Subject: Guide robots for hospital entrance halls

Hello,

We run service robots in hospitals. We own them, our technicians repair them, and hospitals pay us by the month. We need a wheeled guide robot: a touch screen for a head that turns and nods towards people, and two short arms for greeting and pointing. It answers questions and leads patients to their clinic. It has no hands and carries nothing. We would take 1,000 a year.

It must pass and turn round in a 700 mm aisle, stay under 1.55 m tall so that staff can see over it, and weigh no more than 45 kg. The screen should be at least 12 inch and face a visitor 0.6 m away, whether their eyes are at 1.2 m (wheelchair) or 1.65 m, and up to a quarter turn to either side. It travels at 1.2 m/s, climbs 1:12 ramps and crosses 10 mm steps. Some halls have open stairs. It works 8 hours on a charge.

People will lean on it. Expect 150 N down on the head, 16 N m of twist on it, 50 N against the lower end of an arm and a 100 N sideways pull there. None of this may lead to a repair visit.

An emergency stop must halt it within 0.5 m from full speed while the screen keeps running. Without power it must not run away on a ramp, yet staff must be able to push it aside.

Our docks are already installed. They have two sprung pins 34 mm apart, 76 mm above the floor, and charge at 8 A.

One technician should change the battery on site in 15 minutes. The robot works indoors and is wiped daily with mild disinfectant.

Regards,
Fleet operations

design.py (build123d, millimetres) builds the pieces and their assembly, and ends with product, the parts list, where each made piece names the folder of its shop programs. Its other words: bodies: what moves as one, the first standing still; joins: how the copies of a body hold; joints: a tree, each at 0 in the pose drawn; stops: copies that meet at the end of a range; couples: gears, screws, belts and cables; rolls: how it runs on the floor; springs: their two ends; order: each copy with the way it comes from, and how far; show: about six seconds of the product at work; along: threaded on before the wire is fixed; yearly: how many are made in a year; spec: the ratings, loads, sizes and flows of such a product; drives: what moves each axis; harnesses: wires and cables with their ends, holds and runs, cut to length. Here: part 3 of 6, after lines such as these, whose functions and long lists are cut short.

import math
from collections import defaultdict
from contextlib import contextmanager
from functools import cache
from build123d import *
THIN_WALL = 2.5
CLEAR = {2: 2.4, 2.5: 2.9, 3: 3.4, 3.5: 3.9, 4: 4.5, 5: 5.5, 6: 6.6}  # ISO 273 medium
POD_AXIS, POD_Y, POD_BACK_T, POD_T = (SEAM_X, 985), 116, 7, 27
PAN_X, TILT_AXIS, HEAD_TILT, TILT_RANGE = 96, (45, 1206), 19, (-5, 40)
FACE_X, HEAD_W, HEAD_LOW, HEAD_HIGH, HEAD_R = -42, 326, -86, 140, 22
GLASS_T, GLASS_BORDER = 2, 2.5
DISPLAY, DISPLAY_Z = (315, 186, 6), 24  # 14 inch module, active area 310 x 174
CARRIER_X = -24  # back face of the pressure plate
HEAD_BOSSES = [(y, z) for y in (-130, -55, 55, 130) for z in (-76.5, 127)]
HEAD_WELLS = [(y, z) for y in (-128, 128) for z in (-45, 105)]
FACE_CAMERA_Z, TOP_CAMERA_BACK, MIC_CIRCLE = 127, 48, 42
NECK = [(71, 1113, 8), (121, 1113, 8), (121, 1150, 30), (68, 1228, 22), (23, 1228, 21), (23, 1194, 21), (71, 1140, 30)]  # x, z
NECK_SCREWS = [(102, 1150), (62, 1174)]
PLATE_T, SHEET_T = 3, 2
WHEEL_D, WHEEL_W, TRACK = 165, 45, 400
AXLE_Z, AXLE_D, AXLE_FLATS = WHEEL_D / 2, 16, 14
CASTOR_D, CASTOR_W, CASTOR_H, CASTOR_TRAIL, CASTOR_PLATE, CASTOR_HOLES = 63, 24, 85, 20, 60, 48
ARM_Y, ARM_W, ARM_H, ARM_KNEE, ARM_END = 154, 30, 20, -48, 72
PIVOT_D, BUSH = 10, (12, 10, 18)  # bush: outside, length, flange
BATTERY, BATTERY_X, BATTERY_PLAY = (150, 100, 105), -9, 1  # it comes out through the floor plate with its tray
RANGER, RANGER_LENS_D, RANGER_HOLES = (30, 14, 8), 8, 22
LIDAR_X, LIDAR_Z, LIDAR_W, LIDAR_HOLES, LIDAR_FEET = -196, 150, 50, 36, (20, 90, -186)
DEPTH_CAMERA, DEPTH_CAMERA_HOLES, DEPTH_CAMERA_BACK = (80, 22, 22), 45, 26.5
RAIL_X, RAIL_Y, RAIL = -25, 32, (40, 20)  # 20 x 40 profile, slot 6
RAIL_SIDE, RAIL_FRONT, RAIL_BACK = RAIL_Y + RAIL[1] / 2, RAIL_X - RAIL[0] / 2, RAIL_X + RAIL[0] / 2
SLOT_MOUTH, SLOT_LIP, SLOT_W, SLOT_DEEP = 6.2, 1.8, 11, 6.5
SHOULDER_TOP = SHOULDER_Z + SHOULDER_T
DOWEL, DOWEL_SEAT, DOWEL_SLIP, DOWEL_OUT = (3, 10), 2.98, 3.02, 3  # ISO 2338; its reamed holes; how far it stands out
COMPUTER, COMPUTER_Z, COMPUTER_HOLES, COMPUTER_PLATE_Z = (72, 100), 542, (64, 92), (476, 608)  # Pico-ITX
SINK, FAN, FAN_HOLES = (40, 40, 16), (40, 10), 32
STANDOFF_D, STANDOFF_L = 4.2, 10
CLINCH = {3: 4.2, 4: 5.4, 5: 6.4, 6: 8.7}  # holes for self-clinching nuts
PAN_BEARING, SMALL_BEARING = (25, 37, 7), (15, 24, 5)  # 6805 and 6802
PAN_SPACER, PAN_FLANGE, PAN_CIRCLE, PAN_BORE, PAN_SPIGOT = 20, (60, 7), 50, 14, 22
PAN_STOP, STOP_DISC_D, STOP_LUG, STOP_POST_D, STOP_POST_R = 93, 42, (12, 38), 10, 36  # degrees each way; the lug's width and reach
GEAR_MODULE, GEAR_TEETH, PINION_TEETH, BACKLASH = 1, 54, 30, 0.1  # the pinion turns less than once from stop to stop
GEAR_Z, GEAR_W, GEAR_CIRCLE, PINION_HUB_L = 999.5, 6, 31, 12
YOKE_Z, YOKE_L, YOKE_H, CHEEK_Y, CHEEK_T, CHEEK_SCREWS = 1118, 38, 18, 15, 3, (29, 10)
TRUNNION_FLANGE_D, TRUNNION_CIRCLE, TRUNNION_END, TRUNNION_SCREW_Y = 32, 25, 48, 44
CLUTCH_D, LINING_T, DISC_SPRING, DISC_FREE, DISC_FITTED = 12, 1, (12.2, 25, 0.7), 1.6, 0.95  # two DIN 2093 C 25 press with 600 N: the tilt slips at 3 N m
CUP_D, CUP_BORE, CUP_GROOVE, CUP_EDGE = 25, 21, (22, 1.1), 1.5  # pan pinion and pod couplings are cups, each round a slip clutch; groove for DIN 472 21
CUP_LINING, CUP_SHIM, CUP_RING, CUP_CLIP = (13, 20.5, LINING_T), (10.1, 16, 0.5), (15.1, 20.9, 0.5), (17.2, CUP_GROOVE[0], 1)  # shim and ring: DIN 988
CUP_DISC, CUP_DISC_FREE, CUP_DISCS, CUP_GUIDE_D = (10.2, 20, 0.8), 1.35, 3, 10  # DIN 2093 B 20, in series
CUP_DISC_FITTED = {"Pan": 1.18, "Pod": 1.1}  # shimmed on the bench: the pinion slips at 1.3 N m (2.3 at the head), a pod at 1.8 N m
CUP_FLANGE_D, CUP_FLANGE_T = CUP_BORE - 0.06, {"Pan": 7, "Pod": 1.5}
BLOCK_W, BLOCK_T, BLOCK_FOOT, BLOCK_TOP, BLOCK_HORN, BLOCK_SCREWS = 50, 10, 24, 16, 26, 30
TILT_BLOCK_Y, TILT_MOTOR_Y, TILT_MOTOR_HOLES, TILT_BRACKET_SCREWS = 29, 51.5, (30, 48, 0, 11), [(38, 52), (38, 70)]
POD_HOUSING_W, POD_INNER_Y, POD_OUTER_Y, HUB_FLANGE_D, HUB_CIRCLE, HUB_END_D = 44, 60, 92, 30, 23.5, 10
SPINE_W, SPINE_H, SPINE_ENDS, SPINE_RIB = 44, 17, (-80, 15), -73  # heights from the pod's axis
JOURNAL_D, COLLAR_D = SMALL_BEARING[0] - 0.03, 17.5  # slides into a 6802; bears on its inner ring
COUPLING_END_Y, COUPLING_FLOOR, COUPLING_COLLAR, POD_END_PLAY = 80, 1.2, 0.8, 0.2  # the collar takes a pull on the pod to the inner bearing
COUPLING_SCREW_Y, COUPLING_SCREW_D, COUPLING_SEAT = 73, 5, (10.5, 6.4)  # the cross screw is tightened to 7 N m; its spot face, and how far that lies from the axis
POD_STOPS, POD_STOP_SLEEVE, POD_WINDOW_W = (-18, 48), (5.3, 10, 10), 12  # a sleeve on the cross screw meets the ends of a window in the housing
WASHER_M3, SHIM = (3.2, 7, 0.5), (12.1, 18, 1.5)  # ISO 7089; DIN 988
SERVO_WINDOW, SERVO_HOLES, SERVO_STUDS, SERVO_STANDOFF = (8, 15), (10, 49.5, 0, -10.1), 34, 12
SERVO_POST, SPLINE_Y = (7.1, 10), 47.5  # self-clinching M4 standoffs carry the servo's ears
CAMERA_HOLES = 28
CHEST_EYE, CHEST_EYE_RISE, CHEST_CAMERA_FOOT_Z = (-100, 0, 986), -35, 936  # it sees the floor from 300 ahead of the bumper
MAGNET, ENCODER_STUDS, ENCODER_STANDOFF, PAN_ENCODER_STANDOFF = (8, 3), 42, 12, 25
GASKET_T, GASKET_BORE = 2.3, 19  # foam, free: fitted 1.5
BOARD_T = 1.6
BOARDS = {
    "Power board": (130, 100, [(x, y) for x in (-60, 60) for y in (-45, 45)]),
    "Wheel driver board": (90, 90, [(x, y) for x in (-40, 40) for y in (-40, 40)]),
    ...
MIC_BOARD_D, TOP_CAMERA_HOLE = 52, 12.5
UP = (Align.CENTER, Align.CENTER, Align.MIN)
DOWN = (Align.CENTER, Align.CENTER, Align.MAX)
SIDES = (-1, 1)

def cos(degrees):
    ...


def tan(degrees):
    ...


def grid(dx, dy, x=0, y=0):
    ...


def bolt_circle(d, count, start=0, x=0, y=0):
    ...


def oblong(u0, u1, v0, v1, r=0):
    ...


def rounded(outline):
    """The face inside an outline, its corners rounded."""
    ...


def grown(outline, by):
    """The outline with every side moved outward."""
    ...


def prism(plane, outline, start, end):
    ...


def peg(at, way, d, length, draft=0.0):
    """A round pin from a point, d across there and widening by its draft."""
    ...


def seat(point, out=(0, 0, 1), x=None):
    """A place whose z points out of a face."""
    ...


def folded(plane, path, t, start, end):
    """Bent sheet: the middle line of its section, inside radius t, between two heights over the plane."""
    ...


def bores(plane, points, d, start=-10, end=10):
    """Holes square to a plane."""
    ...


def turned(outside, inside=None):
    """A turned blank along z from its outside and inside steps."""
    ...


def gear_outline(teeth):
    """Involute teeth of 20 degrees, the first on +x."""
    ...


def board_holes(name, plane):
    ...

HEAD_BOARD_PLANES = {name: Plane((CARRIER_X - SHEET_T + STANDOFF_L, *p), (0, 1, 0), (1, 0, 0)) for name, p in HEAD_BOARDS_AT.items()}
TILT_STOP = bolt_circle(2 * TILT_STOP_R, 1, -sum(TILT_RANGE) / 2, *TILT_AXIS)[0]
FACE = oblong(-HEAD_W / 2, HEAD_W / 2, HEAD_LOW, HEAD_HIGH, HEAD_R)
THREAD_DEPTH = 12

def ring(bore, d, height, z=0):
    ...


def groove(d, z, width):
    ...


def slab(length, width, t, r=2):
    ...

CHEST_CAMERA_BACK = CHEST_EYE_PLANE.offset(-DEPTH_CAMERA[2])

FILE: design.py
def make_chest_camera_bracket():
    """It stands on the fronts of both rails and leans forward."""
    t, face = SHEET_T, CHEST_CAMERA_BACK.offset(-SHEET_T / 2)
    x, top = RAIL_FRONT - t / 2, face.from_local_coords((0, 7))
    with BuildPart() as bracket:
        add(folded(Plane.XZ, [(x, CHEST_CAMERA_FOOT_Z - 9), (x, top.Z + (x - top.X) / tan(CHEST_EYE_RISE)), (top.X, top.Z)], t, 2 - RAIL_SIDE, RAIL_SIDE - 2))
        add(bores(Plane.YZ.offset(x), [(s * RAIL_Y, CHEST_CAMERA_FOOT_Z) for s in SIDES], CLEAR[5]), mode=Mode.SUBTRACT)
        add(bores(face, [(s * DEPTH_CAMERA_HOLES / 2, 0) for s in SIDES], CLEAR[3]), mode=Mode.SUBTRACT)
        add(prism(face, oblong(-15, 15, -45, 15, 5), -3, 3), mode=Mode.SUBTRACT)  # the plug's way
    return bracket.part


# ======== Bearing blocks and pod drives
def make_servo_plate():
    """Its origin is the pod's axis. It floats on its two screws until the spline has centred the servo."""
    half = POD_HOUSING_W / 2 + 1
    with BuildPart() as plate:
        with BuildSketch():
            add(rounded([(-15, -43, 4), (15, -43, 4), (half, -6, 4), (half, 22.7, 8), (-half, 22.7, 8), (-half, -6, 4)]))
            with Locations((0, -SERVO_WINDOW[0] / 2)):
                SlotCenterToCenter(*SERVO_WINDOW, rotation=90, mode=Mode.SUBTRACT)
        extrude(amount=SHEET_T)
        add(bores(Plane.XY, grid(*SERVO_HOLES), SERVO_POST[0]) + bores(Plane.XY, bolt_circle(SERVO_STUDS, 2), CLEAR[3.5]), mode=Mode.SUBTRACT)
    return plate.part


def horn_flank(y):
    """Half the width of the notch in which a tilt stop swings."""
    half = (TILT_RANGE[1] - TILT_RANGE[0]) / 2
    return y * tan(half) + STOP_POST_D / 2 / cos(half)


BLOCK_HALF = [(BLOCK_W / 2, -BLOCK_FOOT, 1), (BLOCK_W / 2, BLOCK_HORN, 4), (horn_flank(BLOCK_HORN), BLOCK_HORN, 2), (horn_flank(BLOCK_TOP), BLOCK_TOP, 6.5)]
BLOCK_OUTLINE = BLOCK_HALF + [(-x, y, r) for x, y, r in reversed(BLOCK_HALF)]
POD_HOUSING_OUTLINE = [(-POD_HOUSING_W / 2, -BLOCK_FOOT, 1), (POD_HOUSING_W / 2, -BLOCK_FOOT, 1), (POD_HOUSING_W / 2, BLOCK_TOP, 12), (-POD_HOUSING_W / 2, BLOCK_TOP, 12)]
POD_HOUSING_L = POD_OUTER_Y - POD_INNER_Y
BLOCK_BORE, BLOCK_SEAT, BLOCK_THREAD, STUD_THREAD = 21, SMALL_BEARING[1] - 0.01, 9, 8  # the seat is M7


def block_feet(t):
    return [(s * BLOCK_SCREWS / 2, -BLOCK_FOOT, z) for s in SIDES for z in sorted({-BLOCK_T / 2, BLOCK_T / 2 - t})]


def seated_block(outline, t, seats):
    """It lies under z = 0, with its foot at -y."""
    with BuildPart() as block:
        with BuildSketch():
            add(rounded(outline))
        extrude(amount=-t)
        with Locations(seats):
            CounterBoreHole(BLOCK_BORE / 2, BLOCK_SEAT / 2, SMALL_BEARING[2])
        chamfer([e for e in block.edges() if e.is_closed and e.radius > BLOCK_BORE / 2 + 1 and abs(e.center().Z + t / 2) > t / 2 - 0.1], 0.4)
        add([peg(p, (0, 1, 0), 4, BLOCK_THREAD) for p in block_feet(t)], mode=Mode.SUBTRACT)
    return block.part


def make_bearing_block():
    with BuildPart() as block:
        add(seated_block(BLOCK_OUTLINE, BLOCK_T, [Location()]))
        with Locations(bolt_circle(ENCODER_STUDS, 2)):
            Hole(1.5)
    return block.part


def stop_window(x):
    """The centres of the window's round ends, x from the pod's axis: at each stop the sleeve lies along one end."""
    return [Vector(x, abs(x) * tan(stop) + s * (POD_STOP_SLEEVE[1] / cos(stop) - POD_WINDOW_W) / 2, POD_INNER_Y - COUPLING_SCREW_Y) for s, stop in zip(SIDES, POD_STOPS)]


def make_pod_housing():
    """Both bearings and the servo's standoffs sit in it; z = 0 is its inner face. With a stop window in each side it serves both pods."""
    with BuildPart() as housing:
        add(seated_block(POD_HOUSING_OUTLINE, POD_HOUSING_L, [Location(), seat((0, 0, -POD_HOUSING_L), (0, 0, -1))]))
        add(bores(Plane.XY, bolt_circle(SERVO_STUDS, 2), 3, -STUD_THREAD, 0), mode=Mode.SUBTRACT)
        for x in (-POD_HOUSING_W / 2, 0, POD_HOUSING_W / 2):
            upper, lower = stop_window(x)
            with BuildSketch(Plane((upper + lower) / 2, (0, 1, 0), (1, 0, 0))):
                SlotCenterToCenter((lower - upper).length, POD_WINDOW_W)
        loft(ruled=True, mode=Mode.SUBTRACT)
    return housing.part


def cup_stack(drive):
    """What lies in a clutch's cup, from its floor up: piece, height, and whether it is turned over."""
    discs = [(f"{drive} disc spring", CUP_DISC_FITTED[drive], k % 2 == 1) for k in range(CUP_DISCS)]
    return [("Cup lining", LINING_T, False), (f"{drive} clutch hub", CUP_FLANGE_T[drive], False), ("Clutch shim", CUP_SHIM[2], False), *discs,
            ("Support ring", CUP_RING[2], False), ("Bore circlip", CUP_CLIP[2], False)]


def cup_depth(drive):
    return sum(height for _, height, _ in cup_stack(drive)) + CUP_EDGE


SPLINE_TIP_D, SPLINE_ROOT_D, SPLINE_TEETH, SPLINE_FLANK, SPLINE_L = 5.4, 6.05, 25, 2.6, 3.4  # mates with the standard 25-tooth servo spline
POD_CUP_Y, POD_CUP_DEPTH = POD_INNER_Y - POD_END_PLAY - COUPLING_COLLAR - COUPLING_FLOOR, cup_depth("Pod")  # the cup's floor
COUPLING_Y, POD_CLUTCH_L = POD_CUP_Y - POD_CUP_DEPTH, POD_CUP_Y - LINING_T - SPLINE_Y
COUPLING = ([(CUP_D, POD_CUP_DEPTH + COUPLING_FLOOR), (COLLAR_D, COUPLING_COLLAR), (JOURNAL_D, COUPLING_END_Y - POD_INNER_Y + POD_END_PLAY)],
            [(CUP_BORE, POD_CUP_DEPTH), (HUB_END_D, COUPLING_END_Y - POD_CUP_Y)])
COUPLING_SCREW_SEAT, COUPLING_HOLE = (COUPLING_SEAT[1], 0, COUPLING_SCREW_Y - COUPLING_Y), COUPLING_SCREW_D + 0.1
POD_CLUTCH_HUB = ([(CUP_FLANGE_D, CUP_FLANGE_T["Pod"]), (CUP_GUIDE_D, POD_CLUTCH_L - CUP_FLANGE_T["Pod"])],
                  [(6.2, POD_CLUTCH_L - SPLINE_L), (SPLINE_TIP_D - 0.1, SPLINE_L)])
SPLINE = [p for tooth in zip(*(bolt_circle(d, SPLINE_TEETH, k * SPLINE_FLANK) for k, d in enumerate((SPLINE_ROOT_D, SPLINE_TIP_D, SPLINE_ROOT_D), -1))) for p in tooth]
HUB_Y = COUPLING_END_Y - 14

POD_HUB = [(HUB_END_D - 0.04, 14), (JOURNAL_D, POD_OUTER_Y - HUB_Y - 14), (COLLAR_D, POD_Y - 3 - POD_OUTER_Y), (HUB_FLANGE_D, 4)]


def make_pod_coupling():
    with BuildPart() as coupling:
        add(turned(*COUPLING))
        add(peg((0, 0, CUP_EDGE), (0, 0, 1), *CUP_GROOVE), mode=Mode.SUBTRACT)
        add(peg(COUPLING_SCREW_SEAT, (1, 0, 0), COUPLING_SEAT[0], JOURNAL_D), mode=Mode.SUBTRACT)
        add(peg(COUPLING_SCREW_SEAT, (-1, 0, 0), COUPLING_HOLE, JOURNAL_D), mode=Mode.SUBTRACT)
    return coupling.part


def make_pod_clutch_hub():
    """It sits on the servo's spline; disc springs press its flange onto the lining in the coupling."""
    with BuildPart() as hub:
        add(turned(*POD_CLUTCH_HUB))
        with BuildSketch():
            Polygon(*SPLINE, align=None)
        extrude(amount=POD_CLUTCH_L, mode=Mode.SUBTRACT)
    return hub.part


def make_pod_hub():
    length = sum(step for _, step in POD_HUB)
    with BuildPart() as hub:
        add(turned(POD_HUB))
        add(bores(Plane.YZ, [(0, COUPLING_SCREW_Y - HUB_Y)], COUPLING_SCREW_D), mode=Mode.SUBTRACT)
        add(bores(Plane.XY.offset(length), bolt_circle(HUB_CIRCLE, 4, 45), 3, -5, 1), mode=Mode.SUBTRACT)
    return hub.part


SPINE_Y = POD_Y + 1 + THIN_WALL


def make_pod_spine():
    """A channel inside the pod that takes a sideways pull from its back to the hub."""
    t, half = SHEET_T, (SPINE_W - SHEET_T) / 2
    with BuildPart() as spine:
        add(folded(Plane.XZ, [(-half, SPINE_H), (-half, t / 2), (half, t / 2), (half, SPINE_H)], t, -SPINE_ENDS[1], -SPINE_ENDS[0]))
        add(bores(Plane.XY, bolt_circle(HUB_CIRCLE, 4, 45), CLEAR[3]), mode=Mode.SUBTRACT)
    return spine.part


# ======== Neck
PAN_STACK = 2 * PAN_BEARING[2] + PAN_SPACER
PAN_HOUSING = [PAN_FLANGE, (44, PAN_STACK + 3 - PAN_FLANGE[1])], [(PAN_BEARING[1] - 0.01, PAN_STACK), (34, 3)]  # M7
PAN_SLEEVE = [(PAN_BEARING[1] - 0.2, PAN_SPACER)], [(33, PAN_SPACER)]
PAN_INNER_SLEEVE = [(28, PAN_SPACER)], [(PAN_BEARING[0] + 0.1, PAN_SPACER)]
PAN_SHAFT_L = YOKE_Z + YOKE_H - GEAR_Z
PAN_JOURNAL = (PAN_BEARING[0] - 0.02, PAN_STACK + 4)  # ground g6
PAN_SHAFT = [(PAN_SPIGOT - 0.04, GEAR_W), (38, 3), (28, SHOULDER_TOP - GEAR_Z - GEAR_W - 3), PAN_JOURNAL,
             (PAN_BEARING[0] - 0.5, YOKE_Z - SHOULDER_TOP - PAN_JOURNAL[1]), (PAN_SPIGOT - 0.04, YOKE_H)], [(PAN_BORE, PAN_SHAFT_L)]
PAN_GROOVE = (23.9, SHOULDER_TOP + PAN_STACK - GEAR_Z, 1.3)  # for DIN 471 25
PINION_BLANK, MAGNET_POCKET = [(CUP_D, PINION_HUB_L), (GEAR_MODULE * (PINION_TEETH + 2), GEAR_W + 1)], (MAGNET[0] + 0.1, MAGNET[1])
PINION_L, PAN_CUP_DEPTH = sum(length for _, length in PINION_BLANK), cup_depth("Pan")
PAN_CLUTCH_L, PAN_CLUTCH_SCREW_Z = 13, CUP_FLANGE_T["Pan"] / 2
PAN_CLUTCH_HUB = [(CUP_FLANGE_D, CUP_FLANGE_T["Pan"]), (CUP_GUIDE_D, PAN_CLUTCH_L - CUP_FLANGE_T["Pan"])], [(6.02, PAN_CLUTCH_L)]  # mates with the gearmotor's 6 mm D shaft
PINION_SCREW_Z = PINION_L - PAN_CUP_DEPTH + LINING_T + PAN_CLUTCH_SCREW_Z
GEAR_BLANK = [(GEAR_MODULE * (GEAR_TEETH + 2), GEAR_W)], [(PAN_SPIGOT, GEAR_W)]
TRUNNION_Y = CHEEK_Y + CHEEK_T
TRUNNION_L, D_LENGTH, D_BORE = TRUNNION_END - TRUNNION_Y, 12, (8.06, 7.06)  # mates with the gearmotor's 8 mm D shaft
TRUNNION_STEPS = [(TRUNNION_FLANGE_D, 5), (COLLAR_D, TILT_BLOCK_Y - TRUNNION_Y - 5), (JOURNAL_D, TRUNNION_END - TILT_BLOCK_Y)]
ENCODER_TRUNNION = TRUNNION_STEPS, [(8.05, TRUNNION_L)]  # aluminium, so that it leaves the magnet's field alone
CLUTCH_STACK, CLUTCH_GROOVE = 2 * (SHIM[2] + DISC_FITTED), (11.5, 1.5, 1.1)  # groove for DIN 471 12
CLUTCH_L = sum(CLUTCH_GROOVE[1:]) + CLUTCH_STACK + CHEEK_T  # the spigot's reach from the cheek's outer face
DRIVE_TRUNNION = ([(CLUTCH_D - 0.04, CLUTCH_L + LINING_T), (TRUNNION_FLANGE_D, TRUNNION_STEPS[0][1] - LINING_T), *TRUNNION_STEPS[1:]],
                  [(8.5, CLUTCH_L + TRUNNION_L - D_LENGTH), (6, D_LENGTH)])


def make_pan_housing():
    with BuildPart() as housing:
        add(turned(*PAN_HOUSING))
        add(bores(Plane.XY, bolt_circle(PAN_CIRCLE, 4, 45), 4) + bores(Plane.XY, bolt_circle(PAN_CIRCLE, 2, 90), DOWEL_SEAT), mode=Mode.SUBTRACT)
    return housing.part


def make_pan_spacer():
    return turned(*PAN_SLEEVE)


def make_pan_inner_spacer():
    return turned(*PAN_INNER_SLEEVE)


def make_pan_shaft():
    with BuildPart() as shaft:
        add(turned(*PAN_SHAFT))
        add(groove(*PAN_GROOVE), mode=Mode.SUBTRACT)
        add(bores(Plane.XY, bolt_circle(GEAR_CIRCLE, 6), 3, GEAR_W, GEAR_W + 3), mode=Mode.SUBTRACT)
        add(bores(Plane.YZ, [(0, PAN_SHAFT_L - YOKE_H / 2)], 4, -20, 20), mode=Mode.SUBTRACT)
    return shaft.part


def make_pan_gear():
    with BuildPart() as gear:
        extrude(gear_outline(GEAR_TEETH), GEAR_W, dir=(0, 0, 1))
        Hole(PAN_SPIGOT / 2)
        with Locations(bolt_circle(GEAR_CIRCLE, 6)):
            Hole(CLEAR[3] / 2)
    return gear.part


def make_stop_arm():
    width, reach = STOP_LUG
    with BuildPart() as arm:
        with BuildSketch() as outline:
            Circle(STOP_DISC_D / 2)
            add(rounded(oblong(0, reach, -width / 2, width / 2, 2)))
            fillet(outline.vertices().filter_by(lambda v: v.X > 0 and abs(v.Y) > 1).group_by(Axis.X)[0], 4)
            Circle(PAN_BORE / 2 + 2, mode=Mode.SUBTRACT)
        extrude(amount=PLATE_T)
        add(bores(Plane.XY, bolt_circle(GEAR_CIRCLE, 6), CLEAR[3]), mode=Mode.SUBTRACT)
    return arm.part


STOP_POST = [(STOP_POST_D, TILT_BLOCK_Y + BLOCK_T - TRUNNION_Y - 1)]  # one post serves pan and tilt


def make_stop_post():
    with BuildPart() as post:
        add(turned(STOP_POST))
        add(peg((0, 0, 0), (0, 0, 1), 5, THREAD_DEPTH), mode=Mode.SUBTRACT)
    return post.part


def make_pan_pinion():
    """It stays in mesh when its clutch slips, so the encoder goes on reading true."""
    with BuildPart() as pinion:
        extrude(Pos(0, 0, PINION_HUB_L) * gear_outline(PINION_TEETH), PINION_L - PINION_HUB_L, dir=(0, 0, 1))
        Cylinder(CUP_D / 2, PINION_HUB_L, align=UP)
        with Locations((0, 0, PINION_L)):
            Hole(CUP_BORE / 2, PAN_CUP_DEPTH)
        chamfer([e for e in pinion.edges().group_by(Axis.Z)[-1] if e.is_closed], 0.4)
        add(peg((0, 0, PINION_L - CUP_EDGE), (0, 0, -1), *CUP_GROOVE), mode=Mode.SUBTRACT)
        add(peg((0, 0, 0), (0, 0, 1), *MAGNET_POCKET), mode=Mode.SUBTRACT)  # for the encoder's magnet
        add(peg((0, 0, PINION_SCREW_Z), (0, 1, 0), CLEAR[4], CUP_D), mode=Mode.SUBTRACT)  # the set screw's way
    return pinion.part


def make_pan_clutch_hub():
    """A set screw holds it on the motor shaft's flat; disc springs press its flange onto the lining in the pinion."""
    with BuildPart() as hub:
        add(turned(*PAN_CLUTCH_HUB))
        add(peg((0, 0, PAN_CLUTCH_SCREW_Z), (0, 1, 0), 4, CUP_D), mode=Mode.SUBTRACT)
    return hub.part


YOKE_OUTLINE = oblong(-YOKE_L / 2, YOKE_L / 2, -CHEEK_Y, CHEEK_Y, 1)


def make_yoke_block():
    with BuildPart() as block:
        with BuildSketch():
            add(rounded(YOKE_OUTLINE))
            Circle(PAN_SPIGOT / 2, mode=Mode.SUBTRACT)
        extrude(amount=YOKE_H)
        chamfer([e for e in block.edges() if e.is_closed], 0.4)
        add(bores(Plane.XZ, grid(*CHEEK_SCREWS, 0, YOKE_H / 2), 3, -CHEEK_Y, CHEEK_Y), mode=Mode.SUBTRACT)
        add(bores(Plane.YZ, [(0, YOKE_H / 2)], 4.1, -YOKE_L, YOKE_L), mode=Mode.SUBTRACT)
    return block.part


def cheek(trunnion_holes, d):
    """Drawn in the robot's x and z, from the tilt axis."""
    outline = [(PAN_X - YOKE_L / 2, YOKE_Z, 2), (PAN_X + YOKE_L / 2, YOKE_Z, 2), *grown(NECK, -6)[2:]]
    with BuildPart() as plate:
        with BuildSketch(Plane((-TILT_AXIS[0], -TILT_AXIS[1], 0))):
            add(rounded(outline))
            for points, size in ((grid(*CHEEK_SCREWS, PAN_X, YOKE_Z + YOKE_H / 2), CLEAR[3]), (NECK_SCREWS, 3), ([TILT_STOP], CLEAR[5]), (trunnion_holes, d)):
                with Locations(points):
                    Circle(size / 2, mode=Mode.SUBTRACT)
        extrude(amount=CHEEK_T)
    return plate.part


def make_yoke_cheek():
    return cheek(bolt_circle(TRUNNION_CIRCLE, 4, 45, *TILT_AXIS), CLEAR[3])


def make_clutch_cheek():
    return cheek([TILT_AXIS], CLUTCH_D)


def make_encoder_trunnion():
    with BuildPart() as trunnion:
        add(turned(*ENCODER_TRUNNION))
        add(bores(Plane.XY, bolt_circle(TRUNNION_CIRCLE, 4, 45), 3, -1, 6), mode=Mode.SUBTRACT)
    return trunnion.part


TRUNNION_SCREW_Z = CLUTCH_L + TRUNNION_SCREW_Y - TRUNNION_Y


def make_drive_trunnion():
    """The clutch's hub: disc springs on its spigot draw its flange onto the lining."""
    d, flat = D_BORE
    with BuildPart() as trunnion:
        add(turned(*DRIVE_TRUNNION))
        add(groove(*CLUTCH_GROOVE), mode=Mode.SUBTRACT)
        with BuildSketch():
            Circle(d / 2)
            split(bisect_by=Plane.YZ.offset(flat - d / 2), keep=Keep.BOTTOM)
        extrude(amount=CLUTCH_L + TRUNNION_L, mode=Mode.SUBTRACT)
        add(peg((0, 0, TRUNNION_SCREW_Z), (1, 0, 0), 4, 10), mode=Mode.SUBTRACT)  # a set screw takes up the play
    return trunnion.part


# ======== Inside the head
def make_pressure_plate():
    """Carries the head: its x is the head's y, its y the head's z."""
    slots = [oblong(y - 5, y + 5, -62, -34, 4.5) for y in range(-100, 101, 20)] + [oblong(y - 5, y + 5, -20, 85, 4.5) for y in (100, 120, 140)]
    with BuildPart() as plate:
        with BuildSketch():
            add(rounded(grown(FACE, -4.5)))
            add([rounded(s) for s in slots], mode=Mode.SUBTRACT)
            add(rounded(oblong(-22, 26, 76, 112, 4)), mode=Mode.SUBTRACT)  # the display's plugs
            add(rounded(oblong(-7, 7, FACE_CAMERA_Z - 5, FACE_CAMERA_Z + 20, 2)), mode=Mode.SUBTRACT)
        extrude(amount=SHEET_T)
        add(bores(Plane.XY, HEAD_BOSSES + [(s * CAMERA_HOLES / 2, FACE_CAMERA_Z) for s in SIDES], CLEAR[3]), mode=Mode.SUBTRACT)
        add(bores(Plane.XY, grid(2 * TILT_BLOCK_Y + BLOCK_T, BLOCK_SCREWS) + TILT_BRACKET_SCREWS, CLEAR[4]), mode=Mode.SUBTRACT)
        add(bores(Plane.XY, HEAD_WELLS, CLINCH[3]), mode=Mode.SUBTRACT)
        add(bores(Plane.XY, [(p.Y, p.Z) for board in HEAD_BOARD_PLANES.items() for p in board_holes(*board)], STANDOFF_D), mode=Mode.SUBTRACT)
    return plate.part


def make_tilt_bracket():
    t, web = SHEET_T, Plane.XZ.offset(-TILT_MOTOR_Y)
    with BuildPart() as bracket:
        add(folded(Plane.XY, [(20, TILT_MOTOR_Y - t / 2), (CARRIER_X + t / 2, TILT_MOTOR_Y - t / 2), (CARRIER_X + t / 2, 30)], t, -19, 78))
        add(prism(Plane.XZ, [(-30, -25), (-20, -25), (-20, 41), (-18, 41), (-18, 44), (-30, 44)], -60, 0), mode=Mode.SUBTRACT)  # the flange ends at a relief
        add(bores(web, grid(*TILT_MOTOR_HOLES), CLEAR[4]) + bores(web, [(0, 0)], 14), mode=Mode.SUBTRACT)
        add(bores(Plane.YZ.offset(CARRIER_X), TILT_BRACKET_SCREWS, CLINCH[4]), mode=Mode.SUBTRACT)
    return bracket.part


def make_microphone_gasket():
    with BuildPart() as gasket:
        add(ring(GASKET_BORE, MIC_BOARD_D, GASKET_T))
        add(bores(Plane.XY, bolt_circle(MIC_CIRCLE, 6, 30), 3.2), mode=Mode.SUBTRACT)
    return gasket.part


CAMERA_BEZEL = [(0, 16), (1.5, 16), (5, 10)]  # z, radius


def make_camera_bezel():
    """The bump on the head: a nut on the upward camera's M12 x 0.5 barrel."""
    with BuildPart() as bezel:
        with BuildSketch(Plane.XZ):
            Polygon((6, 0), *((r, z) for z, r in CAMERA_BEZEL), (6, CAMERA_BEZEL[-1][0]), align=None)
        revolve(axis=Axis.Z)
    return bezel.part


# ======== Boards
def bare_board(name):
    length, width, holes = BOARDS[name]
    with BuildPart() as board:
        Box(length, width, BOARD_T, align=UP)
        with Locations(holes):
            Hole(1.6)
    return board.part


def make_microphone_board():
    with BuildPart() as board:
        add(ring(TOP_CAMERA_HOLE, MIC_BOARD_D, BOARD_T))
        add(bores(Plane.XY, bolt_circle(MIC_CIRCLE, 6, 30), 0.5), mode=Mode.SUBTRACT)
    return board.part


def make_power_board():
    return bare_board("Power board")


def make_wheel_driver_board():
    return bare_board("Wheel driver board")


def make_motion_board():
    return bare_board("Motion board")


def make_joint_board():
    return bare_board("Joint board")


def make_head_board():
    return bare_board("Head board")


def make_grille_light_board():
    return bare_board("Grille light board")


def make_side_light_board():
    return bare_board("Side light board")


def make_encoder_board():
    return bare_board("Encoder board")


# ======== Bought parts
SCREW_HEADS = {  # diameter, height, key
    "ISO4762": {5: (8.5, 5, 4), 6: (10, 6, 5)},
    "ISO7380": {3: (5.7, 1.65, 2), 4: (7.6, 2.2, 2.5), 5: (9.5, 2.75, 3), 6: (10.5, 3.3, 4)},
    "TAPPING": {2.9: (5.5, 2.4, 2), 3.5: (6.6, 2.9, 2.5)},
}


def make_screw(standard, d, length):
    head_d, head_h, key = SCREW_HEADS[standard][d]
    r = head_d / 2
    with BuildPart() as screw:
        with BuildSketch(Plane.XZ):
            with BuildLine():
                tip = [(0.1 * d, -length), (d / 2, 0.8 * d - length)] if standard == "TAPPING" else [(0.38 * d, -length), (d / 2, 0.12 * d - length)]
                rim = head_h * {"ISO4762": 0.9, "ISO7380": 0.15, "TAPPING": 0.5}[standard]
                top = r * {"ISO4762": 0.9, "ISO7380": 0.45, "TAPPING": 0.66}[standard]
                Polyline((top, head_h), (0, head_h), (0, -length), *tip, (d / 2, 0), (r, 0), (r, rim))
                SagittaArc((r, rim), (top, head_h), -0.1 * (r - top))
            make_face()
        revolve(axis=Axis.Z)
        with BuildSketch(Plane.XY.offset(head_h)):
            RegularPolygon(key / 2, 6, major_radius=False)
        extrude(amount=-0.6 * head_h, mode=Mode.SUBTRACT)
    return screw.part


def make_set_screw(d, length):
    with BuildPart() as screw:
        Cylinder(d / 2, length, align=DOWN)
        with BuildSketch():
            RegularPolygon(d / 4, 6, major_radius=False)
        extrude(amount=-1.5, mode=Mode.SUBTRACT)
    return screw.part


def make_nut(d, flats, height):
    with BuildPart() as nut:
        with BuildSketch():
            RegularPolygon(flats / 2, 6, major_radius=False)
            Circle(d / 2, mode=Mode.SUBTRACT)
        extrude(amount=height)
    return nut.part


def make_lock_nut(d, flats, hexagon, height):
    with BuildPart() as nut:
        add([make_nut(d, flats, hexagon), ring(d, 0.9 * flats, height)])
    return nut.part


def make_clinch_nut(d, body_d, height):
    with BuildPart() as nut:
        add([ring(d, CLINCH[d], 0.9, -0.9), ring(d, body_d, height)])
    return nut.part


def make_stud_standoff(length):
    with BuildPart() as standoff:
        add(make_nut(3, 5.5, length))
        add(peg((0, 0, -6), (0, 0, 1), 3, length - 1))
    return standoff.part


def make_slot_nut():
    """Its shoulders bear on the slot's lips at z = 0; it slides along y, and its sprung ball keeps it where it is set."""
    with BuildPart() as nut:
        with BuildSketch(Plane.XZ.offset(-2)):
            Polygon((-5.2, 0), (-5.2, -0.7), (-2.7, -3.3), (2.7, -3.3), (5.2, -0.7), (5.2, 0), (2.9, 0), (2.9, 1.2), (-2.9, 1.2), (-2.9, 0), align=None)
        extrude(amount=7, both=True)
        Hole(2.5)
        with Locations((0, 6.5, SLOT_LIP - SLOT_DEEP + 1.5)):
            Sphere(1.5)
    return nut.part


def make_disc_spring(size, fitted):
    """As fitted: its inner edge stands on z = 0."""
    bore, d, t = size
    with BuildPart() as disc:
        with BuildSketch(Plane.XZ):
            Polygon((bore / 2, 0), (d / 2, fitted - t), (d / 2, fitted), (bore / 2, t), align=None)
        revolve(axis=Axis.Z)
    return disc.part


def make_clip(bore, d, t, mouth):
    with BuildPart() as clip:
        add(ring(bore, d, t))
        with Locations((d / 2, 0)):
            Box(d, mouth, 4 * t, mode=Mode.SUBTRACT)
    return clip.part


def make_bearing_ring(size, outer):
    bore, d, width = size
    between = bore + 0.32 * (d - bore)
    with BuildPart() as race:
        add(ring(between + 0.1, d, width) if outer else ring(bore, between, width))
        chamfer(race.edges().filter_by(GeomType.CIRCLE).group_by(SortBy.RADIUS)[-outer], 0.3)
    return race.part


def make_pivot_bush():
    d, length, flange = BUSH
    with BuildPart() as bush:
        add([ring(PIVOT_D + 0.04, d, length - 1, 1 - length), ring(PIVOT_D + 0.04, flange, 1)])
    return bush.part


HUB_D = 125
AXLE_L = TRACK / 2 - ARM_Y + ARM_W / 2 + 3


def make_hub_stator():
    """z runs outward from the wheel's middle; the flats face y."""
    shoulder = ARM_Y + ARM_W / 2 - TRACK / 2
    with BuildPart() as stator:
        add(peg((0, 0, -AXLE_L), (0, 0, 1), AXLE_D, AXLE_L))
        Box(AXLE_D, AXLE_FLATS, 2 * AXLE_L, mode=Mode.INTERSECT)
        add(peg((0, 0, shoulder), (0, 0, 1), 20, WHEEL_W / 2 - 4 - shoulder))
        Cylinder(HUB_D / 2 - 9, WHEEL_W - 18)
    return stator.part


def make_hub_rotor():
    with BuildPart() as rotor:
        Cylinder(HUB_D / 2, WHEEL_W)
        chamfer(rotor.edges().filter_by(GeomType.CIRCLE), 2)
        Cylinder(HUB_D / 2 - 8.5, WHEEL_W - 16, mode=Mode.SUBTRACT)
        add(peg((0, 0, -WHEEL_W / 2), (0, 0, 1), 20.1, WHEEL_W - 3.9), mode=Mode.SUBTRACT)
    return rotor.part


def make_tyre():
    with BuildPart() as tyre:
        add(ring(HUB_D, WHEEL_D, WHEEL_W, -WHEEL_W / 2))
        fillet(tyre.edges().filter_by(GeomType.CIRCLE).group_by(SortBy.RADIUS)[-1], 8)
        add([groove(WHEEL_D - 4, z, 2) for z in (-9, 7)], mode=Mode.SUBTRACT)
    return tyre.part


CASTOR_AXLE = (CASTOR_TRAIL, CASTOR_D / 2 - CASTOR_H)  # x, z from the plate's top


def make_castor_plate():
    with BuildPart() as plate:
        with BuildSketch():
            RectangleRounded(CASTOR_PLATE, CASTOR_PLATE, 5)
            with Locations(grid(CASTOR_HOLES, CASTOR_HOLES)):
                Circle(3.25, mode=Mode.SUBTRACT)
        extrude(amount=-2)
        add([peg((0, 0, -2), (0, 0, -1), 36, 3.9), peg((0, 0, -2), (0, 0, -1), 8, 11), peg((0, 0, -12.1), (0, 0, -1), 13, 2)])  # ball race and king pin
    return plate.part


def make_castor_fork():
    x, z = CASTOR_AXLE
    half = CASTOR_W / 2 + 2.2
    with BuildPart() as fork:
        add(folded(Plane.YZ, [(-half - 1, z - 9), (-half - 1, -11), (half + 1, -11), (half + 1, z - 9)], 2, -20, x + 12))
        add(prism(Plane.XZ, [(-20, -9), (-20, -17), (x - 3, z - 8, 6), (x + 10, z - 8, 6), (20, -9)], -30, 30), mode=Mode.INTERSECT)
        add(peg((0, 0, -10), (0, 0, 1), 38, 4))
        add(bores(Plane.XY, [(0, 0)], 8.2, -15, 0), mode=Mode.SUBTRACT)
        add(bores(Plane.XZ, [CASTOR_AXLE], 6, -half - 4, half + 4))
    return fork.part


def make_castor_wheel():
    with BuildPart() as wheel:
        add(bores(Plane.XZ, [CASTOR_AXLE], CASTOR_D, -CASTOR_W / 2, CASTOR_W / 2))
        fillet(wheel.edges().filter_by(GeomType.CIRCLE), 5)
        add(bores(Plane.XZ, [CASTOR_AXLE], 16, -CASTOR_W / 2 - 2, CASTOR_W / 2 + 2))
        add(bores(Plane.XZ, [CASTOR_AXLE], 6.2, -CASTOR_W, CASTOR_W), mode=Mode.SUBTRACT)
    return wheel.part


def make_battery():
    with BuildPart() as battery:
        Box(*BATTERY, align=UP)
        fillet(battery.edges(), 4)
    return battery.part


def make_lidar():
    with BuildPart() as lidar:
        add(slab(LIDAR_W, LIDAR_W, 44, 6))
        add(peg((0, 0, 44), (0, 0, 1), LIDAR_W - 2, 25, -0.12))
        add(bores(Plane.XY, grid(LIDAR_HOLES, LIDAR_HOLES), 3, 0, 6), mode=Mode.SUBTRACT)
    return lidar.part


def make_depth_camera():
    """Its back lies on z = 0."""
    with BuildPart() as camera:
        add(slab(*DEPTH_CAMERA, 9))
        add(bores(Plane.XY.offset(DEPTH_CAMERA[2]), [(-25, 0), (0, 0), (25, 0)], 8, -1, 1), mode=Mode.SUBTRACT)
        add(bores(Plane.XY, [(s * DEPTH_CAMERA_HOLES / 2, 0) for s in SIDES], 3, 0, 6), mode=Mode.SUBTRACT)
    return camera.part


def make_range_sensor():
    """Its face lies on z = 0."""
    length, width, t = RANGER
    with BuildPart() as sensor:
        with BuildSketch():
            RectangleRounded(length, width, 2)
        extrude(amount=-t)
        Cylinder(RANGER_LENS_D / 2, 2, align=UP)
        add(bores(Plane.XY, bolt_circle(RANGER_HOLES, 2), 3, -7, 0), mode=Mode.SUBTRACT)
    return sensor.part


def make_camera_module():
    with BuildPart() as camera:
        add(slab(36, 14, 7))
        Cylinder(4, 13.5, align=UP)
        add(bores(Plane.XY, [(s * CAMERA_HOLES / 2, 0) for s in SIDES], 3, 0, 6), mode=Mode.SUBTRACT)
    return camera.part


TOP_STACK = BOARD_T + SHIM[2] + THIN_WALL


def make_upward_camera():
    with BuildPart() as camera:
        Cylinder(8.5, 7, align=DOWN)
        Cylinder(6, TOP_STACK + CAMERA_BEZEL[-1][0] + 1, align=UP)
        fillet(camera.edges().sort_by(Axis.Z)[-1], 1)
    return camera.part


def make_touch_glass():
    with BuildPart() as glass:
        add(prism(Plane.YZ, grown(FACE, -GLASS_BORDER), FACE_X, FACE_X + GLASS_T))
        add(peg((FACE_X, 0, FACE_CAMERA_Z), (1, 0, 0), 7, GLASS_T), mode=Mode.SUBTRACT)
    return glass.part


def make_display():
    width, height, t = DISPLAY
    with BuildPart() as display:
        add(prism(Plane.YZ.offset(FACE_X + GLASS_T), oblong(-width / 2, width / 2, DISPLAY_Z - height / 2, DISPLAY_Z + height / 2, 1), 0, t))
    return display.part


CHIP_TOP, PORT_H = 4, 16


def make_computer():
    """A row of sockets stands at each end."""
    width, length = COMPUTER
    with BuildPart() as computer:
        add(slab(width, length, BOARD_T, 3))
        Box(30, 30, CHIP_TOP, align=UP)
        with Locations([(0, s * (length / 2 - 9)) for s in SIDES]):
            Box(width - 18, 18, PORT_H, align=UP)
        with Locations([(s * (width / 2 - 5), 0) for s in SIDES]):
            Box(7, 60, 7, align=UP)
        add(bores(Plane.XY, grid(*COMPUTER_HOLES), 3.2), mode=Mode.SUBTRACT)
    return computer.part


def make_fan_frame():
    side, t = FAN
    with BuildPart() as frame:
        add(slab(side, side, t, 3))
        Hole(side / 2 - 1.2)
        Cylinder(10, 1.6, align=UP)
        with PolarLocations(0, 2, angular_range=180):
            Box(side - 1, 2.5, 1.6, align=UP)
        Cylinder(1.5, 7, align=UP)
        add(bores(Plane.XY, grid(FAN_HOLES, FAN_HOLES), CLEAR[3], 0, t), mode=Mode.SUBTRACT)
    return frame.part


def make_fan_rotor():
    with BuildPart() as rotor:
        add(ring(3.1, 20, 7.7, 1.8))
        with PolarLocations(13.5, 7):
            with Locations((0, 0, 5.7)):
                Box(8.6, 8, 0.8, rotation=(45, 0, 0))
    return rotor.part


def make_antenna():
    with BuildPart() as antenna:
        Cylinder(11, 9, align=UP)
        Cone(5, 3.5, 72, align=UP)
    return antenna.part


def make_panel_unit(socket=False):
    """A 22 mm panel switch or USB socket; its collar seats on z = 0."""
    with BuildPart() as unit:
        Cylinder(12.5, 2, align=UP)
        Cylinder(11, 26, align=DOWN)
        if socket:
            with Locations((0, -4, 2), (0, 4, 2)):
                Box(12.5, 5.1, 10, align=DOWN, mode=Mode.SUBTRACT)  # USB type A
        else:
            Cylinder(8, 3.5, align=UP)
    return unit.part


TIE_H = 4


def make_tie_mount():
    """The bundle lies along x over its bridge."""
    with BuildPart() as mount:
        add(slab(12, 12, 1, 1))
        Box(8, 5, TIE_H, align=UP)
        with Locations((0, 0, 1)):
            Box(4, 6, 1.8, align=UP, mode=Mode.SUBTRACT)
    return mount.part


# ======== Catalogue units
SPEAKER_FRAME_W = 52  # frame's width, both ways
SPEAKER_FRAME_DEEP = 32  # depth behind the flange
SPEAKER_FRAME_CUT = 48  # cut-out
SPEAKER_FRAME_PITCH = 42  # between the screw holes, both ways
SPEAKER_FRAME_HOLE = 3.4  # screw hole
SPEAKER_FRAME_TRAY = 18  # basket depth
SPEAKER_FRAME_MAG = 40  # magnet diameter
SPEAKER_FRAME_MAG_T = 8  # magnet thickness
SPEAKER_FRAME_MAG_ID = 20  # magnet's hole
SPEAKER_FRAME_PLATE = 3  # thickness of each steel plate at the magnet


def make_speaker_frame_frame():
    a, b = SPEAKER_FRAME_CUT / 2 - 1.5, min(SPEAKER_FRAME_MAG / 2 + 3, SPEAKER_FRAME_CUT / 2 - 2)
    with BuildPart() as frame:
        with BuildSketch(Plane.XZ):  # 0.8 mm sheet, pressed to a bowl
            with BuildLine():
                Polyline((0, -SPEAKER_FRAME_TRAY), (b, -SPEAKER_FRAME_TRAY), (a + 0.9, 0), (a + 0.9, 0.8), (a, 0.8), (b - 0.9, -SPEAKER_FRAME_TRAY + 0.8), (0, -SPEAKER_FRAME_TRAY + 0.8), close=True)
            make_face()
        revolve(axis=Axis.Z)
        with PolarLocations((a + b) / 2, 4):
            with Locations((0, 0, -SPEAKER_FRAME_TRAY * 0.48)):
                Box(12, SPEAKER_FRAME_CUT * 0.42, SPEAKER_FRAME_TRAY * 0.5, mode=Mode.SUBTRACT)  # windows behind the cone
        with BuildSketch():
            with BuildSketch(mode=Mode.PRIVATE) as rounds:
                Circle(SPEAKER_FRAME_W / 2)
                with GridLocations(SPEAKER_FRAME_PITCH, SPEAKER_FRAME_PITCH, 2, 2):
                    Circle(SPEAKER_FRAME_HOLE)
            make_hull(rounds.sketch.edges())
            Circle(a, mode=Mode.SUBTRACT)
            with GridLocations(SPEAKER_FRAME_PITCH, SPEAKER_FRAME_PITCH, 2, 2):
                Circle(SPEAKER_FRAME_HOLE / 2, mode=Mode.SUBTRACT)
        extrude(amount=0.8)
        with Locations((0, 0, -SPEAKER_FRAME_TRAY), (0, 0, -SPEAKER_FRAME_TRAY - SPEAKER_FRAME_PLATE - SPEAKER_FRAME_MAG_T)):
            Cylinder(SPEAKER_FRAME_MAG / 2 - 1, SPEAKER_FRAME_PLATE, align=(Align.CENTER, Align.CENTER, Align.MAX))
        with Locations((0, 0, -SPEAKER_FRAME_TRAY)):
            Cylinder(SPEAKER_FRAME_MAG_ID / 2 - 2, SPEAKER_FRAME_DEEP - SPEAKER_FRAME_TRAY, align=(Align.CENTER, Align.CENTER, Align.MAX))  # the pole
    return frame.part


def make_speaker_frame_magnet():
    with BuildPart() as magnet:
        with Locations((0, 0, -SPEAKER_FRAME_TRAY - SPEAKER_FRAME_PLATE)):
            Cylinder(SPEAKER_FRAME_MAG / 2, SPEAKER_FRAME_MAG_T, align=(Align.CENTER, Align.CENTER, Align.MAX))
            Cylinder(SPEAKER_FRAME_MAG_ID / 2, SPEAKER_FRAME_MAG_T, align=(Align.CENTER, Align.CENTER, Align.MAX), mode=Mode.SUBTRACT)
        chamfer(magnet.edges().filter_by(GeomType.CIRCLE), 0.5)
    return magnet.part


def make_speaker_frame_cone():
    a, c, low, roll = SPEAKER_FRAME_CUT / 2 - 1.5, SPEAKER_FRAME_MAG_ID / 2 - 1.4, -SPEAKER_FRAME_TRAY + 2.5, 0.08 * SPEAKER_FRAME_W
    with BuildPart() as cone:
        with BuildSketch(Plane.XZ):  # edge, half-round roll, cone and dust cap: one curve drawn twice, 0.4 mm apart
            with BuildLine():
                for z in (0.8, 1.2):
                    Line((a + 1.5, z), (a - 0.5, z))
                    ThreePointArc((a - 0.5, z), (a - 0.5 - roll / 2, z + 0.35 * roll), (a - 0.5 - roll, z))
                    Line((a - 0.5 - roll, z), (c, low + z))
                    ThreePointArc((c, low + z), (c / 2, low + z + 0.26 * c), (0, low + z + 0.35 * c))
                Line((a + 1.5, 0.8), (a + 1.5, 1.2))
                Line((0, low + 0.35 * c + 0.8), (0, low + 0.35 * c + 1.2))
            make_face()
        revolve(axis=Axis.Z)
        with BuildSketch(Plane.XY.offset(0.8)):  # the card ring that holds the edge down
            Circle(SPEAKER_FRAME_W / 2 - 0.5)
            Circle(a + 0.5, mode=Mode.SUBTRACT)
            with GridLocations(SPEAKER_FRAME_PITCH, SPEAKER_FRAME_PITCH, 2, 2):
                Circle(SPEAKER_FRAME_HOLE, mode=Mode.SUBTRACT)
        extrude(amount=1.2)
    return cone.part


def make_speaker_frame_terminals():
    inner = SPEAKER_FRAME_MAG / 2 - 0.9
    long = min(SPEAKER_FRAME_CUT / 2 - 0.8, SPEAKER_FRAME_MAG / 2 + 8) - inner  # so that the tags pass the cut-out
    with BuildPart() as terminals:
        with Locations((0, -inner, -SPEAKER_FRAME_TRAY)):
            Box(10, 2.8, 1, align=(Align.CENTER, Align.MAX, Align.MAX))  # fibre board under the bowl's floor
        with Locations((-3, -inner, -SPEAKER_FRAME_TRAY - 1), (3, -inner, -SPEAKER_FRAME_TRAY - 1)):
            Box(2.4, long, 0.5, align=(Align.CENTER, Align.MAX, Align.MAX))
    return terminals.part


HOBBY_SERVO_CL = 40.4  # case length
HOBBY_SERVO_W = 20  # case width
HOBBY_SERVO_EARS = 54.5  # length over the ears
HOBBY_SERVO_ET = 2.5  # ear thickness
HOBBY_SERVO_HX = 49.5  # pitch of the ear holes along the case
HOBBY_SERVO_HY = 10  # pitch of the ear holes across the case; 0 if one hole an ear
HOBBY_SERVO_HOLE = 4.4  # ear hole
HOBBY_SERVO_UP = 10  # case top above the ears' underside
HOBBY_SERVO_DOWN = 26.7  # case bottom below the ears' underside
HOBBY_SERVO_AX = 10.1  # output's axis from the nearer end of the case
HOBBY_SERVO_BOSS = 13  # collar round the output, diameter
HOBBY_SERVO_BH = 1.6  # collar's height
HOBBY_SERVO_GEAR = 10  # second round cover beside the collar, diameter
HOBBY_SERVO_SPLINE = 5.9  # output spline's outer diameter
HOBBY_SERVO_TEETH = 25  # spline teeth
HOBBY_SERVO_SH = 3.8  # spline's height above the collar
HOBBY_SERVO_SCREW = 3  # horn screw's thread
HOBBY_SERVO_WIRE = 1.3  # width of one wire in the flat lead

def make_hobby_servo_case():
    mid = HOBBY_SERVO_AX - HOBBY_SERVO_CL / 2
    with BuildPart() as case:
        with Locations((mid, 0, (HOBBY_SERVO_UP - HOBBY_SERVO_DOWN) / 2)):
            Box(HOBBY_SERVO_CL, HOBBY_SERVO_W, HOBBY_SERVO_UP + HOBBY_SERVO_DOWN)
        fillet(case.edges().filter_by(Axis.Z), HOBBY_SERVO_W * 0.05)
        for z in (HOBBY_SERVO_UP - 0.28 * (HOBBY_SERVO_UP + HOBBY_SERVO_DOWN) * 0.5, 0.25 * HOBBY_SERVO_UP - 0.75 * HOBBY_SERVO_DOWN):  # seams between lid, middle and floor
            with BuildSketch(Plane.XY.offset(z)):
                with Locations((mid, 0)):
                    Rectangle(HOBBY_SERVO_CL + 1, HOBBY_SERVO_W + 1)
                    Rectangle(HOBBY_SERVO_CL - 0.5, HOBBY_SERVO_W - 0.5, mode=Mode.SUBTRACT)
            extrude(amount=0.25, mode=Mode.SUBTRACT)
        with BuildSketch():
            with Locations((mid, 0)):
                RectangleRounded(HOBBY_SERVO_EARS, HOBBY_SERVO_W, HOBBY_SERVO_W * 0.08)
                with Locations(*[(x, y) for x in (-HOBBY_SERVO_HX / 2, HOBBY_SERVO_HX / 2) for y in (-HOBBY_SERVO_HY / 2, HOBBY_SERVO_HY / 2)]):
                    Circle(HOBBY_SERVO_HOLE / 2, mode=Mode.SUBTRACT)
        extrude(amount=HOBBY_SERVO_ET)
        with Locations((0, 0, HOBBY_SERVO_UP + HOBBY_SERVO_BH / 2)):
            Cylinder(HOBBY_SERVO_BOSS / 2, HOBBY_SERVO_BH)
        with Locations((-HOBBY_SERVO_BOSS / 2 - HOBBY_SERVO_GEAR * 0.15, 0, HOBBY_SERVO_UP + HOBBY_SERVO_BH / 2)):
            Cylinder(HOBBY_SERVO_GEAR / 2, HOBBY_SERVO_BH)
        with Locations((0, 0, HOBBY_SERVO_UP + HOBBY_SERVO_BH)):
            Hole(HOBBY_SERVO_SPLINE / 2 + 0.2, 2)
        with Locations((HOBBY_SERVO_AX, 0, 4 - HOBBY_SERVO_DOWN)):
            Box(3, 3 * HOBBY_SERVO_WIRE + 0.6, HOBBY_SERVO_WIRE + 0.6, mode=Mode.SUBTRACT)  # where the lead comes out
    return case.part


def make_hobby_servo_output():
    low, top = HOBBY_SERVO_UP + HOBBY_SERVO_BH - 2, HOBBY_SERVO_UP + HOBBY_SERVO_BH + HOBBY_SERVO_SH
    with BuildPart() as output:
        with Locations((0, 0, (low + top) / 2)):
            Cylinder(HOBBY_SERVO_SPLINE / 2, top - low)
        with Locations((0, 0, top - HOBBY_SERVO_SH / 2 + 0.2)):
            with PolarLocations(HOBBY_SERVO_SPLINE / 2, HOBBY_SERVO_TEETH):
                Box(0.1 * HOBBY_SERVO_SPLINE, 1.3 * HOBBY_SERVO_SPLINE / HOBBY_SERVO_TEETH, HOBBY_SERVO_SH - 0.4, mode=Mode.SUBTRACT)  # between the teeth
        with Locations((0, 0, top)):
            Hole(HOBBY_SERVO_SCREW / 2, HOBBY_SERVO_SH + 1)
    return output.part


GEAR_MOTOR_SPUR_D = 37  # gearbox diameter
GEAR_MOTOR_SPUR_GEARS = 26.5  # gearbox length
GEAR_MOTOR_SPUR_CAN = 34.5  # motor diameter
GEAR_MOTOR_SPUR_CAN_L = 30.8  # motor length behind the gearbox
GEAR_MOTOR_SPUR_OFF = 7  # shaft from the gearbox's middle
GEAR_MOTOR_SPUR_SHAFT = 6  # shaft diameter
GEAR_MOTOR_SPUR_FLAT = 5.5  # shaft over its flat
GEAR_MOTOR_SPUR_SHAFT_L = 21  # shaft's end from the front
GEAR_MOTOR_SPUR_FLAT_L = 12  # length of the flat
GEAR_MOTOR_SPUR_BOSS = 12  # boss round the shaft, diameter
GEAR_MOTOR_SPUR_BOSS_H = 6  # boss height
GEAR_MOTOR_SPUR_RING = 31  # circle of the six M3 threads, diameter


def make_gear_motor_spur_motor():
    end = -GEAR_MOTOR_SPUR_GEARS - GEAR_MOTOR_SPUR_CAN_L
    top = Align.CENTER, Align.CENTER, Align.MAX
    with BuildPart() as motor:
        with Locations((0, -GEAR_MOTOR_SPUR_OFF, 0)):
            Cylinder(GEAR_MOTOR_SPUR_D / 2, 3, align=top)  # front plate
            Cylinder(GEAR_MOTOR_SPUR_D / 2 - 0.3, GEAR_MOTOR_SPUR_GEARS, align=top)
            with Locations((0, 0, 1 - GEAR_MOTOR_SPUR_GEARS)):
                Cylinder(GEAR_MOTOR_SPUR_D / 2, 1, align=top)
            with Locations((0, 0, -GEAR_MOTOR_SPUR_GEARS)):
                Cylinder(GEAR_MOTOR_SPUR_CAN / 2, GEAR_MOTOR_SPUR_CAN_L, align=top)
            with PolarLocations(GEAR_MOTOR_SPUR_RING / 2, 6, 30):
                Cylinder(1.5, 6, mode=Mode.SUBTRACT)
        fillet(motor.edges().filter_by(GeomType.CIRCLE).group_by(Axis.Z)[0], 2)
        Cylinder(GEAR_MOTOR_SPUR_BOSS / 2, GEAR_MOTOR_SPUR_BOSS_H, align=(Align.CENTER, Align.CENTER, Align.MIN))
        Cylinder(GEAR_MOTOR_SPUR_SHAFT / 2 + 0.03, 2 * GEAR_MOTOR_SPUR_BOSS_H, mode=Mode.SUBTRACT)
        with Locations((0, -GEAR_MOTOR_SPUR_OFF, end)):
            Cylinder(5, 2.5, align=top)  # rear bearing
        with Locations((-11, -GEAR_MOTOR_SPUR_OFF, end), (11, -GEAR_MOTOR_SPUR_OFF, end)):
            Box(0.5, 3, 6, align=top)  # terminals
    return motor.part


def make_gear_motor_spur_shaft():
    with BuildPart() as shaft:
        with Locations((0, 0, -GEAR_MOTOR_SPUR_BOSS_H + 0.1)):
            Cylinder(GEAR_MOTOR_SPUR_SHAFT / 2, GEAR_MOTOR_SPUR_SHAFT_L + GEAR_MOTOR_SPUR_BOSS_H - 0.1, align=(Align.CENTER, Align.CENTER, Align.MIN))
        chamfer(shaft.edges().group_by(Axis.Z)[-1], 0.5)
        with Locations((0, GEAR_MOTOR_SPUR_FLAT - GEAR_MOTOR_SPUR_SHAFT / 2, GEAR_MOTOR_SPUR_SHAFT_L - GEAR_MOTOR_SPUR_FLAT_L)):
            Box(GEAR_MOTOR_SPUR_SHAFT, GEAR_MOTOR_SPUR_SHAFT, GEAR_MOTOR_SPUR_FLAT_L, align=(Align.CENTER, Align.MIN, Align.MIN), mode=Mode.SUBTRACT)
    return shaft.part


EMERGENCY_STOP_D = 16  # threaded body in the hole
EMERGENCY_STOP_COLLAR = 20  # collar diameter
EMERGENCY_STOP_COLLAR_H = 5  # collar height
EMERGENCY_STOP_HEAD = 30  # mushroom head diameter
EMERGENCY_STOP_HEAD_H = 14  # head height
EMERGENCY_STOP_RISE = 27  # head's top above the panel, without a key
EMERGENCY_STOP_TRAVEL = 4  # travel to the latch
EMERGENCY_STOP_KEY_D = 0  # lock barrel in the head, 0 for twist release
EMERGENCY_STOP_PANEL = 2  # panel thickness that it is drawn for
EMERGENCY_STOP_MAX_PANEL = 3.5  # thickest panel
EMERGENCY_STOP_NUT = 20  # fixing ring diameter
EMERGENCY_STOP_NUT_H = 4  # fixing ring height
EMERGENCY_STOP_DEEP = 28  # depth behind the panel's front, without solder tabs
EMERGENCY_STOP_BLOCK_W = 8.8  # width of one contact block
EMERGENCY_STOP_BLOCK_L = 17.8  # length of the contact blocks
EMERGENCY_STOP_BLOCKS = 2  # contact blocks side by side
EMERGENCY_STOP_SCREW = 0  # head of a terminal screw, turned from behind (0: solder tabs)
EMERGENCY_STOP_TERM_W = 2.8  # solder tab's width (0: screw terminals)
EMERGENCY_STOP_TERM_T = 0.5  # solder tab's thickness
EMERGENCY_STOP_TERM_L = 6  # solder tab's length


def make_emergency_stop_body():
    with BuildPart() as body:
        Cylinder(EMERGENCY_STOP_COLLAR / 2, EMERGENCY_STOP_COLLAR_H, align=(Align.CENTER, Align.CENTER, Align.MIN))
        fillet(body.edges().group_by(Axis.Z)[-1], 1.2)
        Cylinder(EMERGENCY_STOP_D / 2, EMERGENCY_STOP_MAX_PANEL + EMERGENCY_STOP_NUT_H + 2, rotation=(180, 0, 0), align=(Align.CENTER, Align.CENTER, Align.MIN))
        with Locations((0, 0, EMERGENCY_STOP_COLLAR_H)):
            Cylinder(0.41 * EMERGENCY_STOP_D + 0.15, 2 * EMERGENCY_STOP_TRAVEL + 2, mode=Mode.SUBTRACT)  # the head's stem slides here
    return body.part


def make_emergency_stop_head():
    with BuildPart() as head:
        with Locations((0, 0, EMERGENCY_STOP_RISE - EMERGENCY_STOP_HEAD_H / 2)):
            Cylinder(EMERGENCY_STOP_HEAD / 2, EMERGENCY_STOP_HEAD_H)
        fillet(head.edges().group_by(Axis.Z)[-1], 0.5 * EMERGENCY_STOP_HEAD_H)
        fillet(head.edges().group_by(Axis.Z)[0], 1.5)
        with Locations((0, 0, EMERGENCY_STOP_COLLAR_H - 0.8)):
            Cylinder(0.41 * EMERGENCY_STOP_D, EMERGENCY_STOP_RISE - EMERGENCY_STOP_COLLAR_H - 2, align=(Align.CENTER, Align.CENTER, Align.MIN))
        if EMERGENCY_STOP_KEY_D:
            with Locations((0, 0, EMERGENCY_STOP_RISE - 1)):
                Cylinder(EMERGENCY_STOP_KEY_D / 2, 5, align=(Align.CENTER, Align.CENTER, Align.MIN))
            with Locations((0, 0, EMERGENCY_STOP_RISE + 4)):
                Box(2, 0.55 * EMERGENCY_STOP_KEY_D, 6, mode=Mode.SUBTRACT)  # keyway
        else:
            with BuildSketch(Plane.XY.offset(EMERGENCY_STOP_RISE)):  # arrows that show the way to turn
                for a in (0, 120, 240):
                    SlotArc(CenterArc((0, 0), 0.19 * EMERGENCY_STOP_HEAD, a, 60), 0.035 * EMERGENCY_STOP_HEAD)
                    with Locations(Location((0.19 * EMERGENCY_STOP_HEAD * math.cos(math.radians(a)), 0.19 * EMERGENCY_STOP_HEAD * math.sin(math.radians(a)), 0), (0, 0, a + 30))):
                        RegularPolygon(0.07 * EMERGENCY_STOP_HEAD, 3)
            extrude(amount=-0.7, mode=Mode.SUBTRACT)
    return head.part


def make_emergency_stop_nut():
    with BuildPart() as nut:
        with Locations((0, 0, -EMERGENCY_STOP_PANEL - EMERGENCY_STOP_NUT_H / 2)):
            Cylinder(EMERGENCY_STOP_NUT / 2, EMERGENCY_STOP_NUT_H)
            with PolarLocations(EMERGENCY_STOP_NUT / 2, 12):
                Cylinder(0.05 * EMERGENCY_STOP_NUT, EMERGENCY_STOP_NUT_H, mode=Mode.SUBTRACT)
            Cylinder(EMERGENCY_STOP_D / 2, EMERGENCY_STOP_NUT_H, mode=Mode.SUBTRACT)
    return nut.part
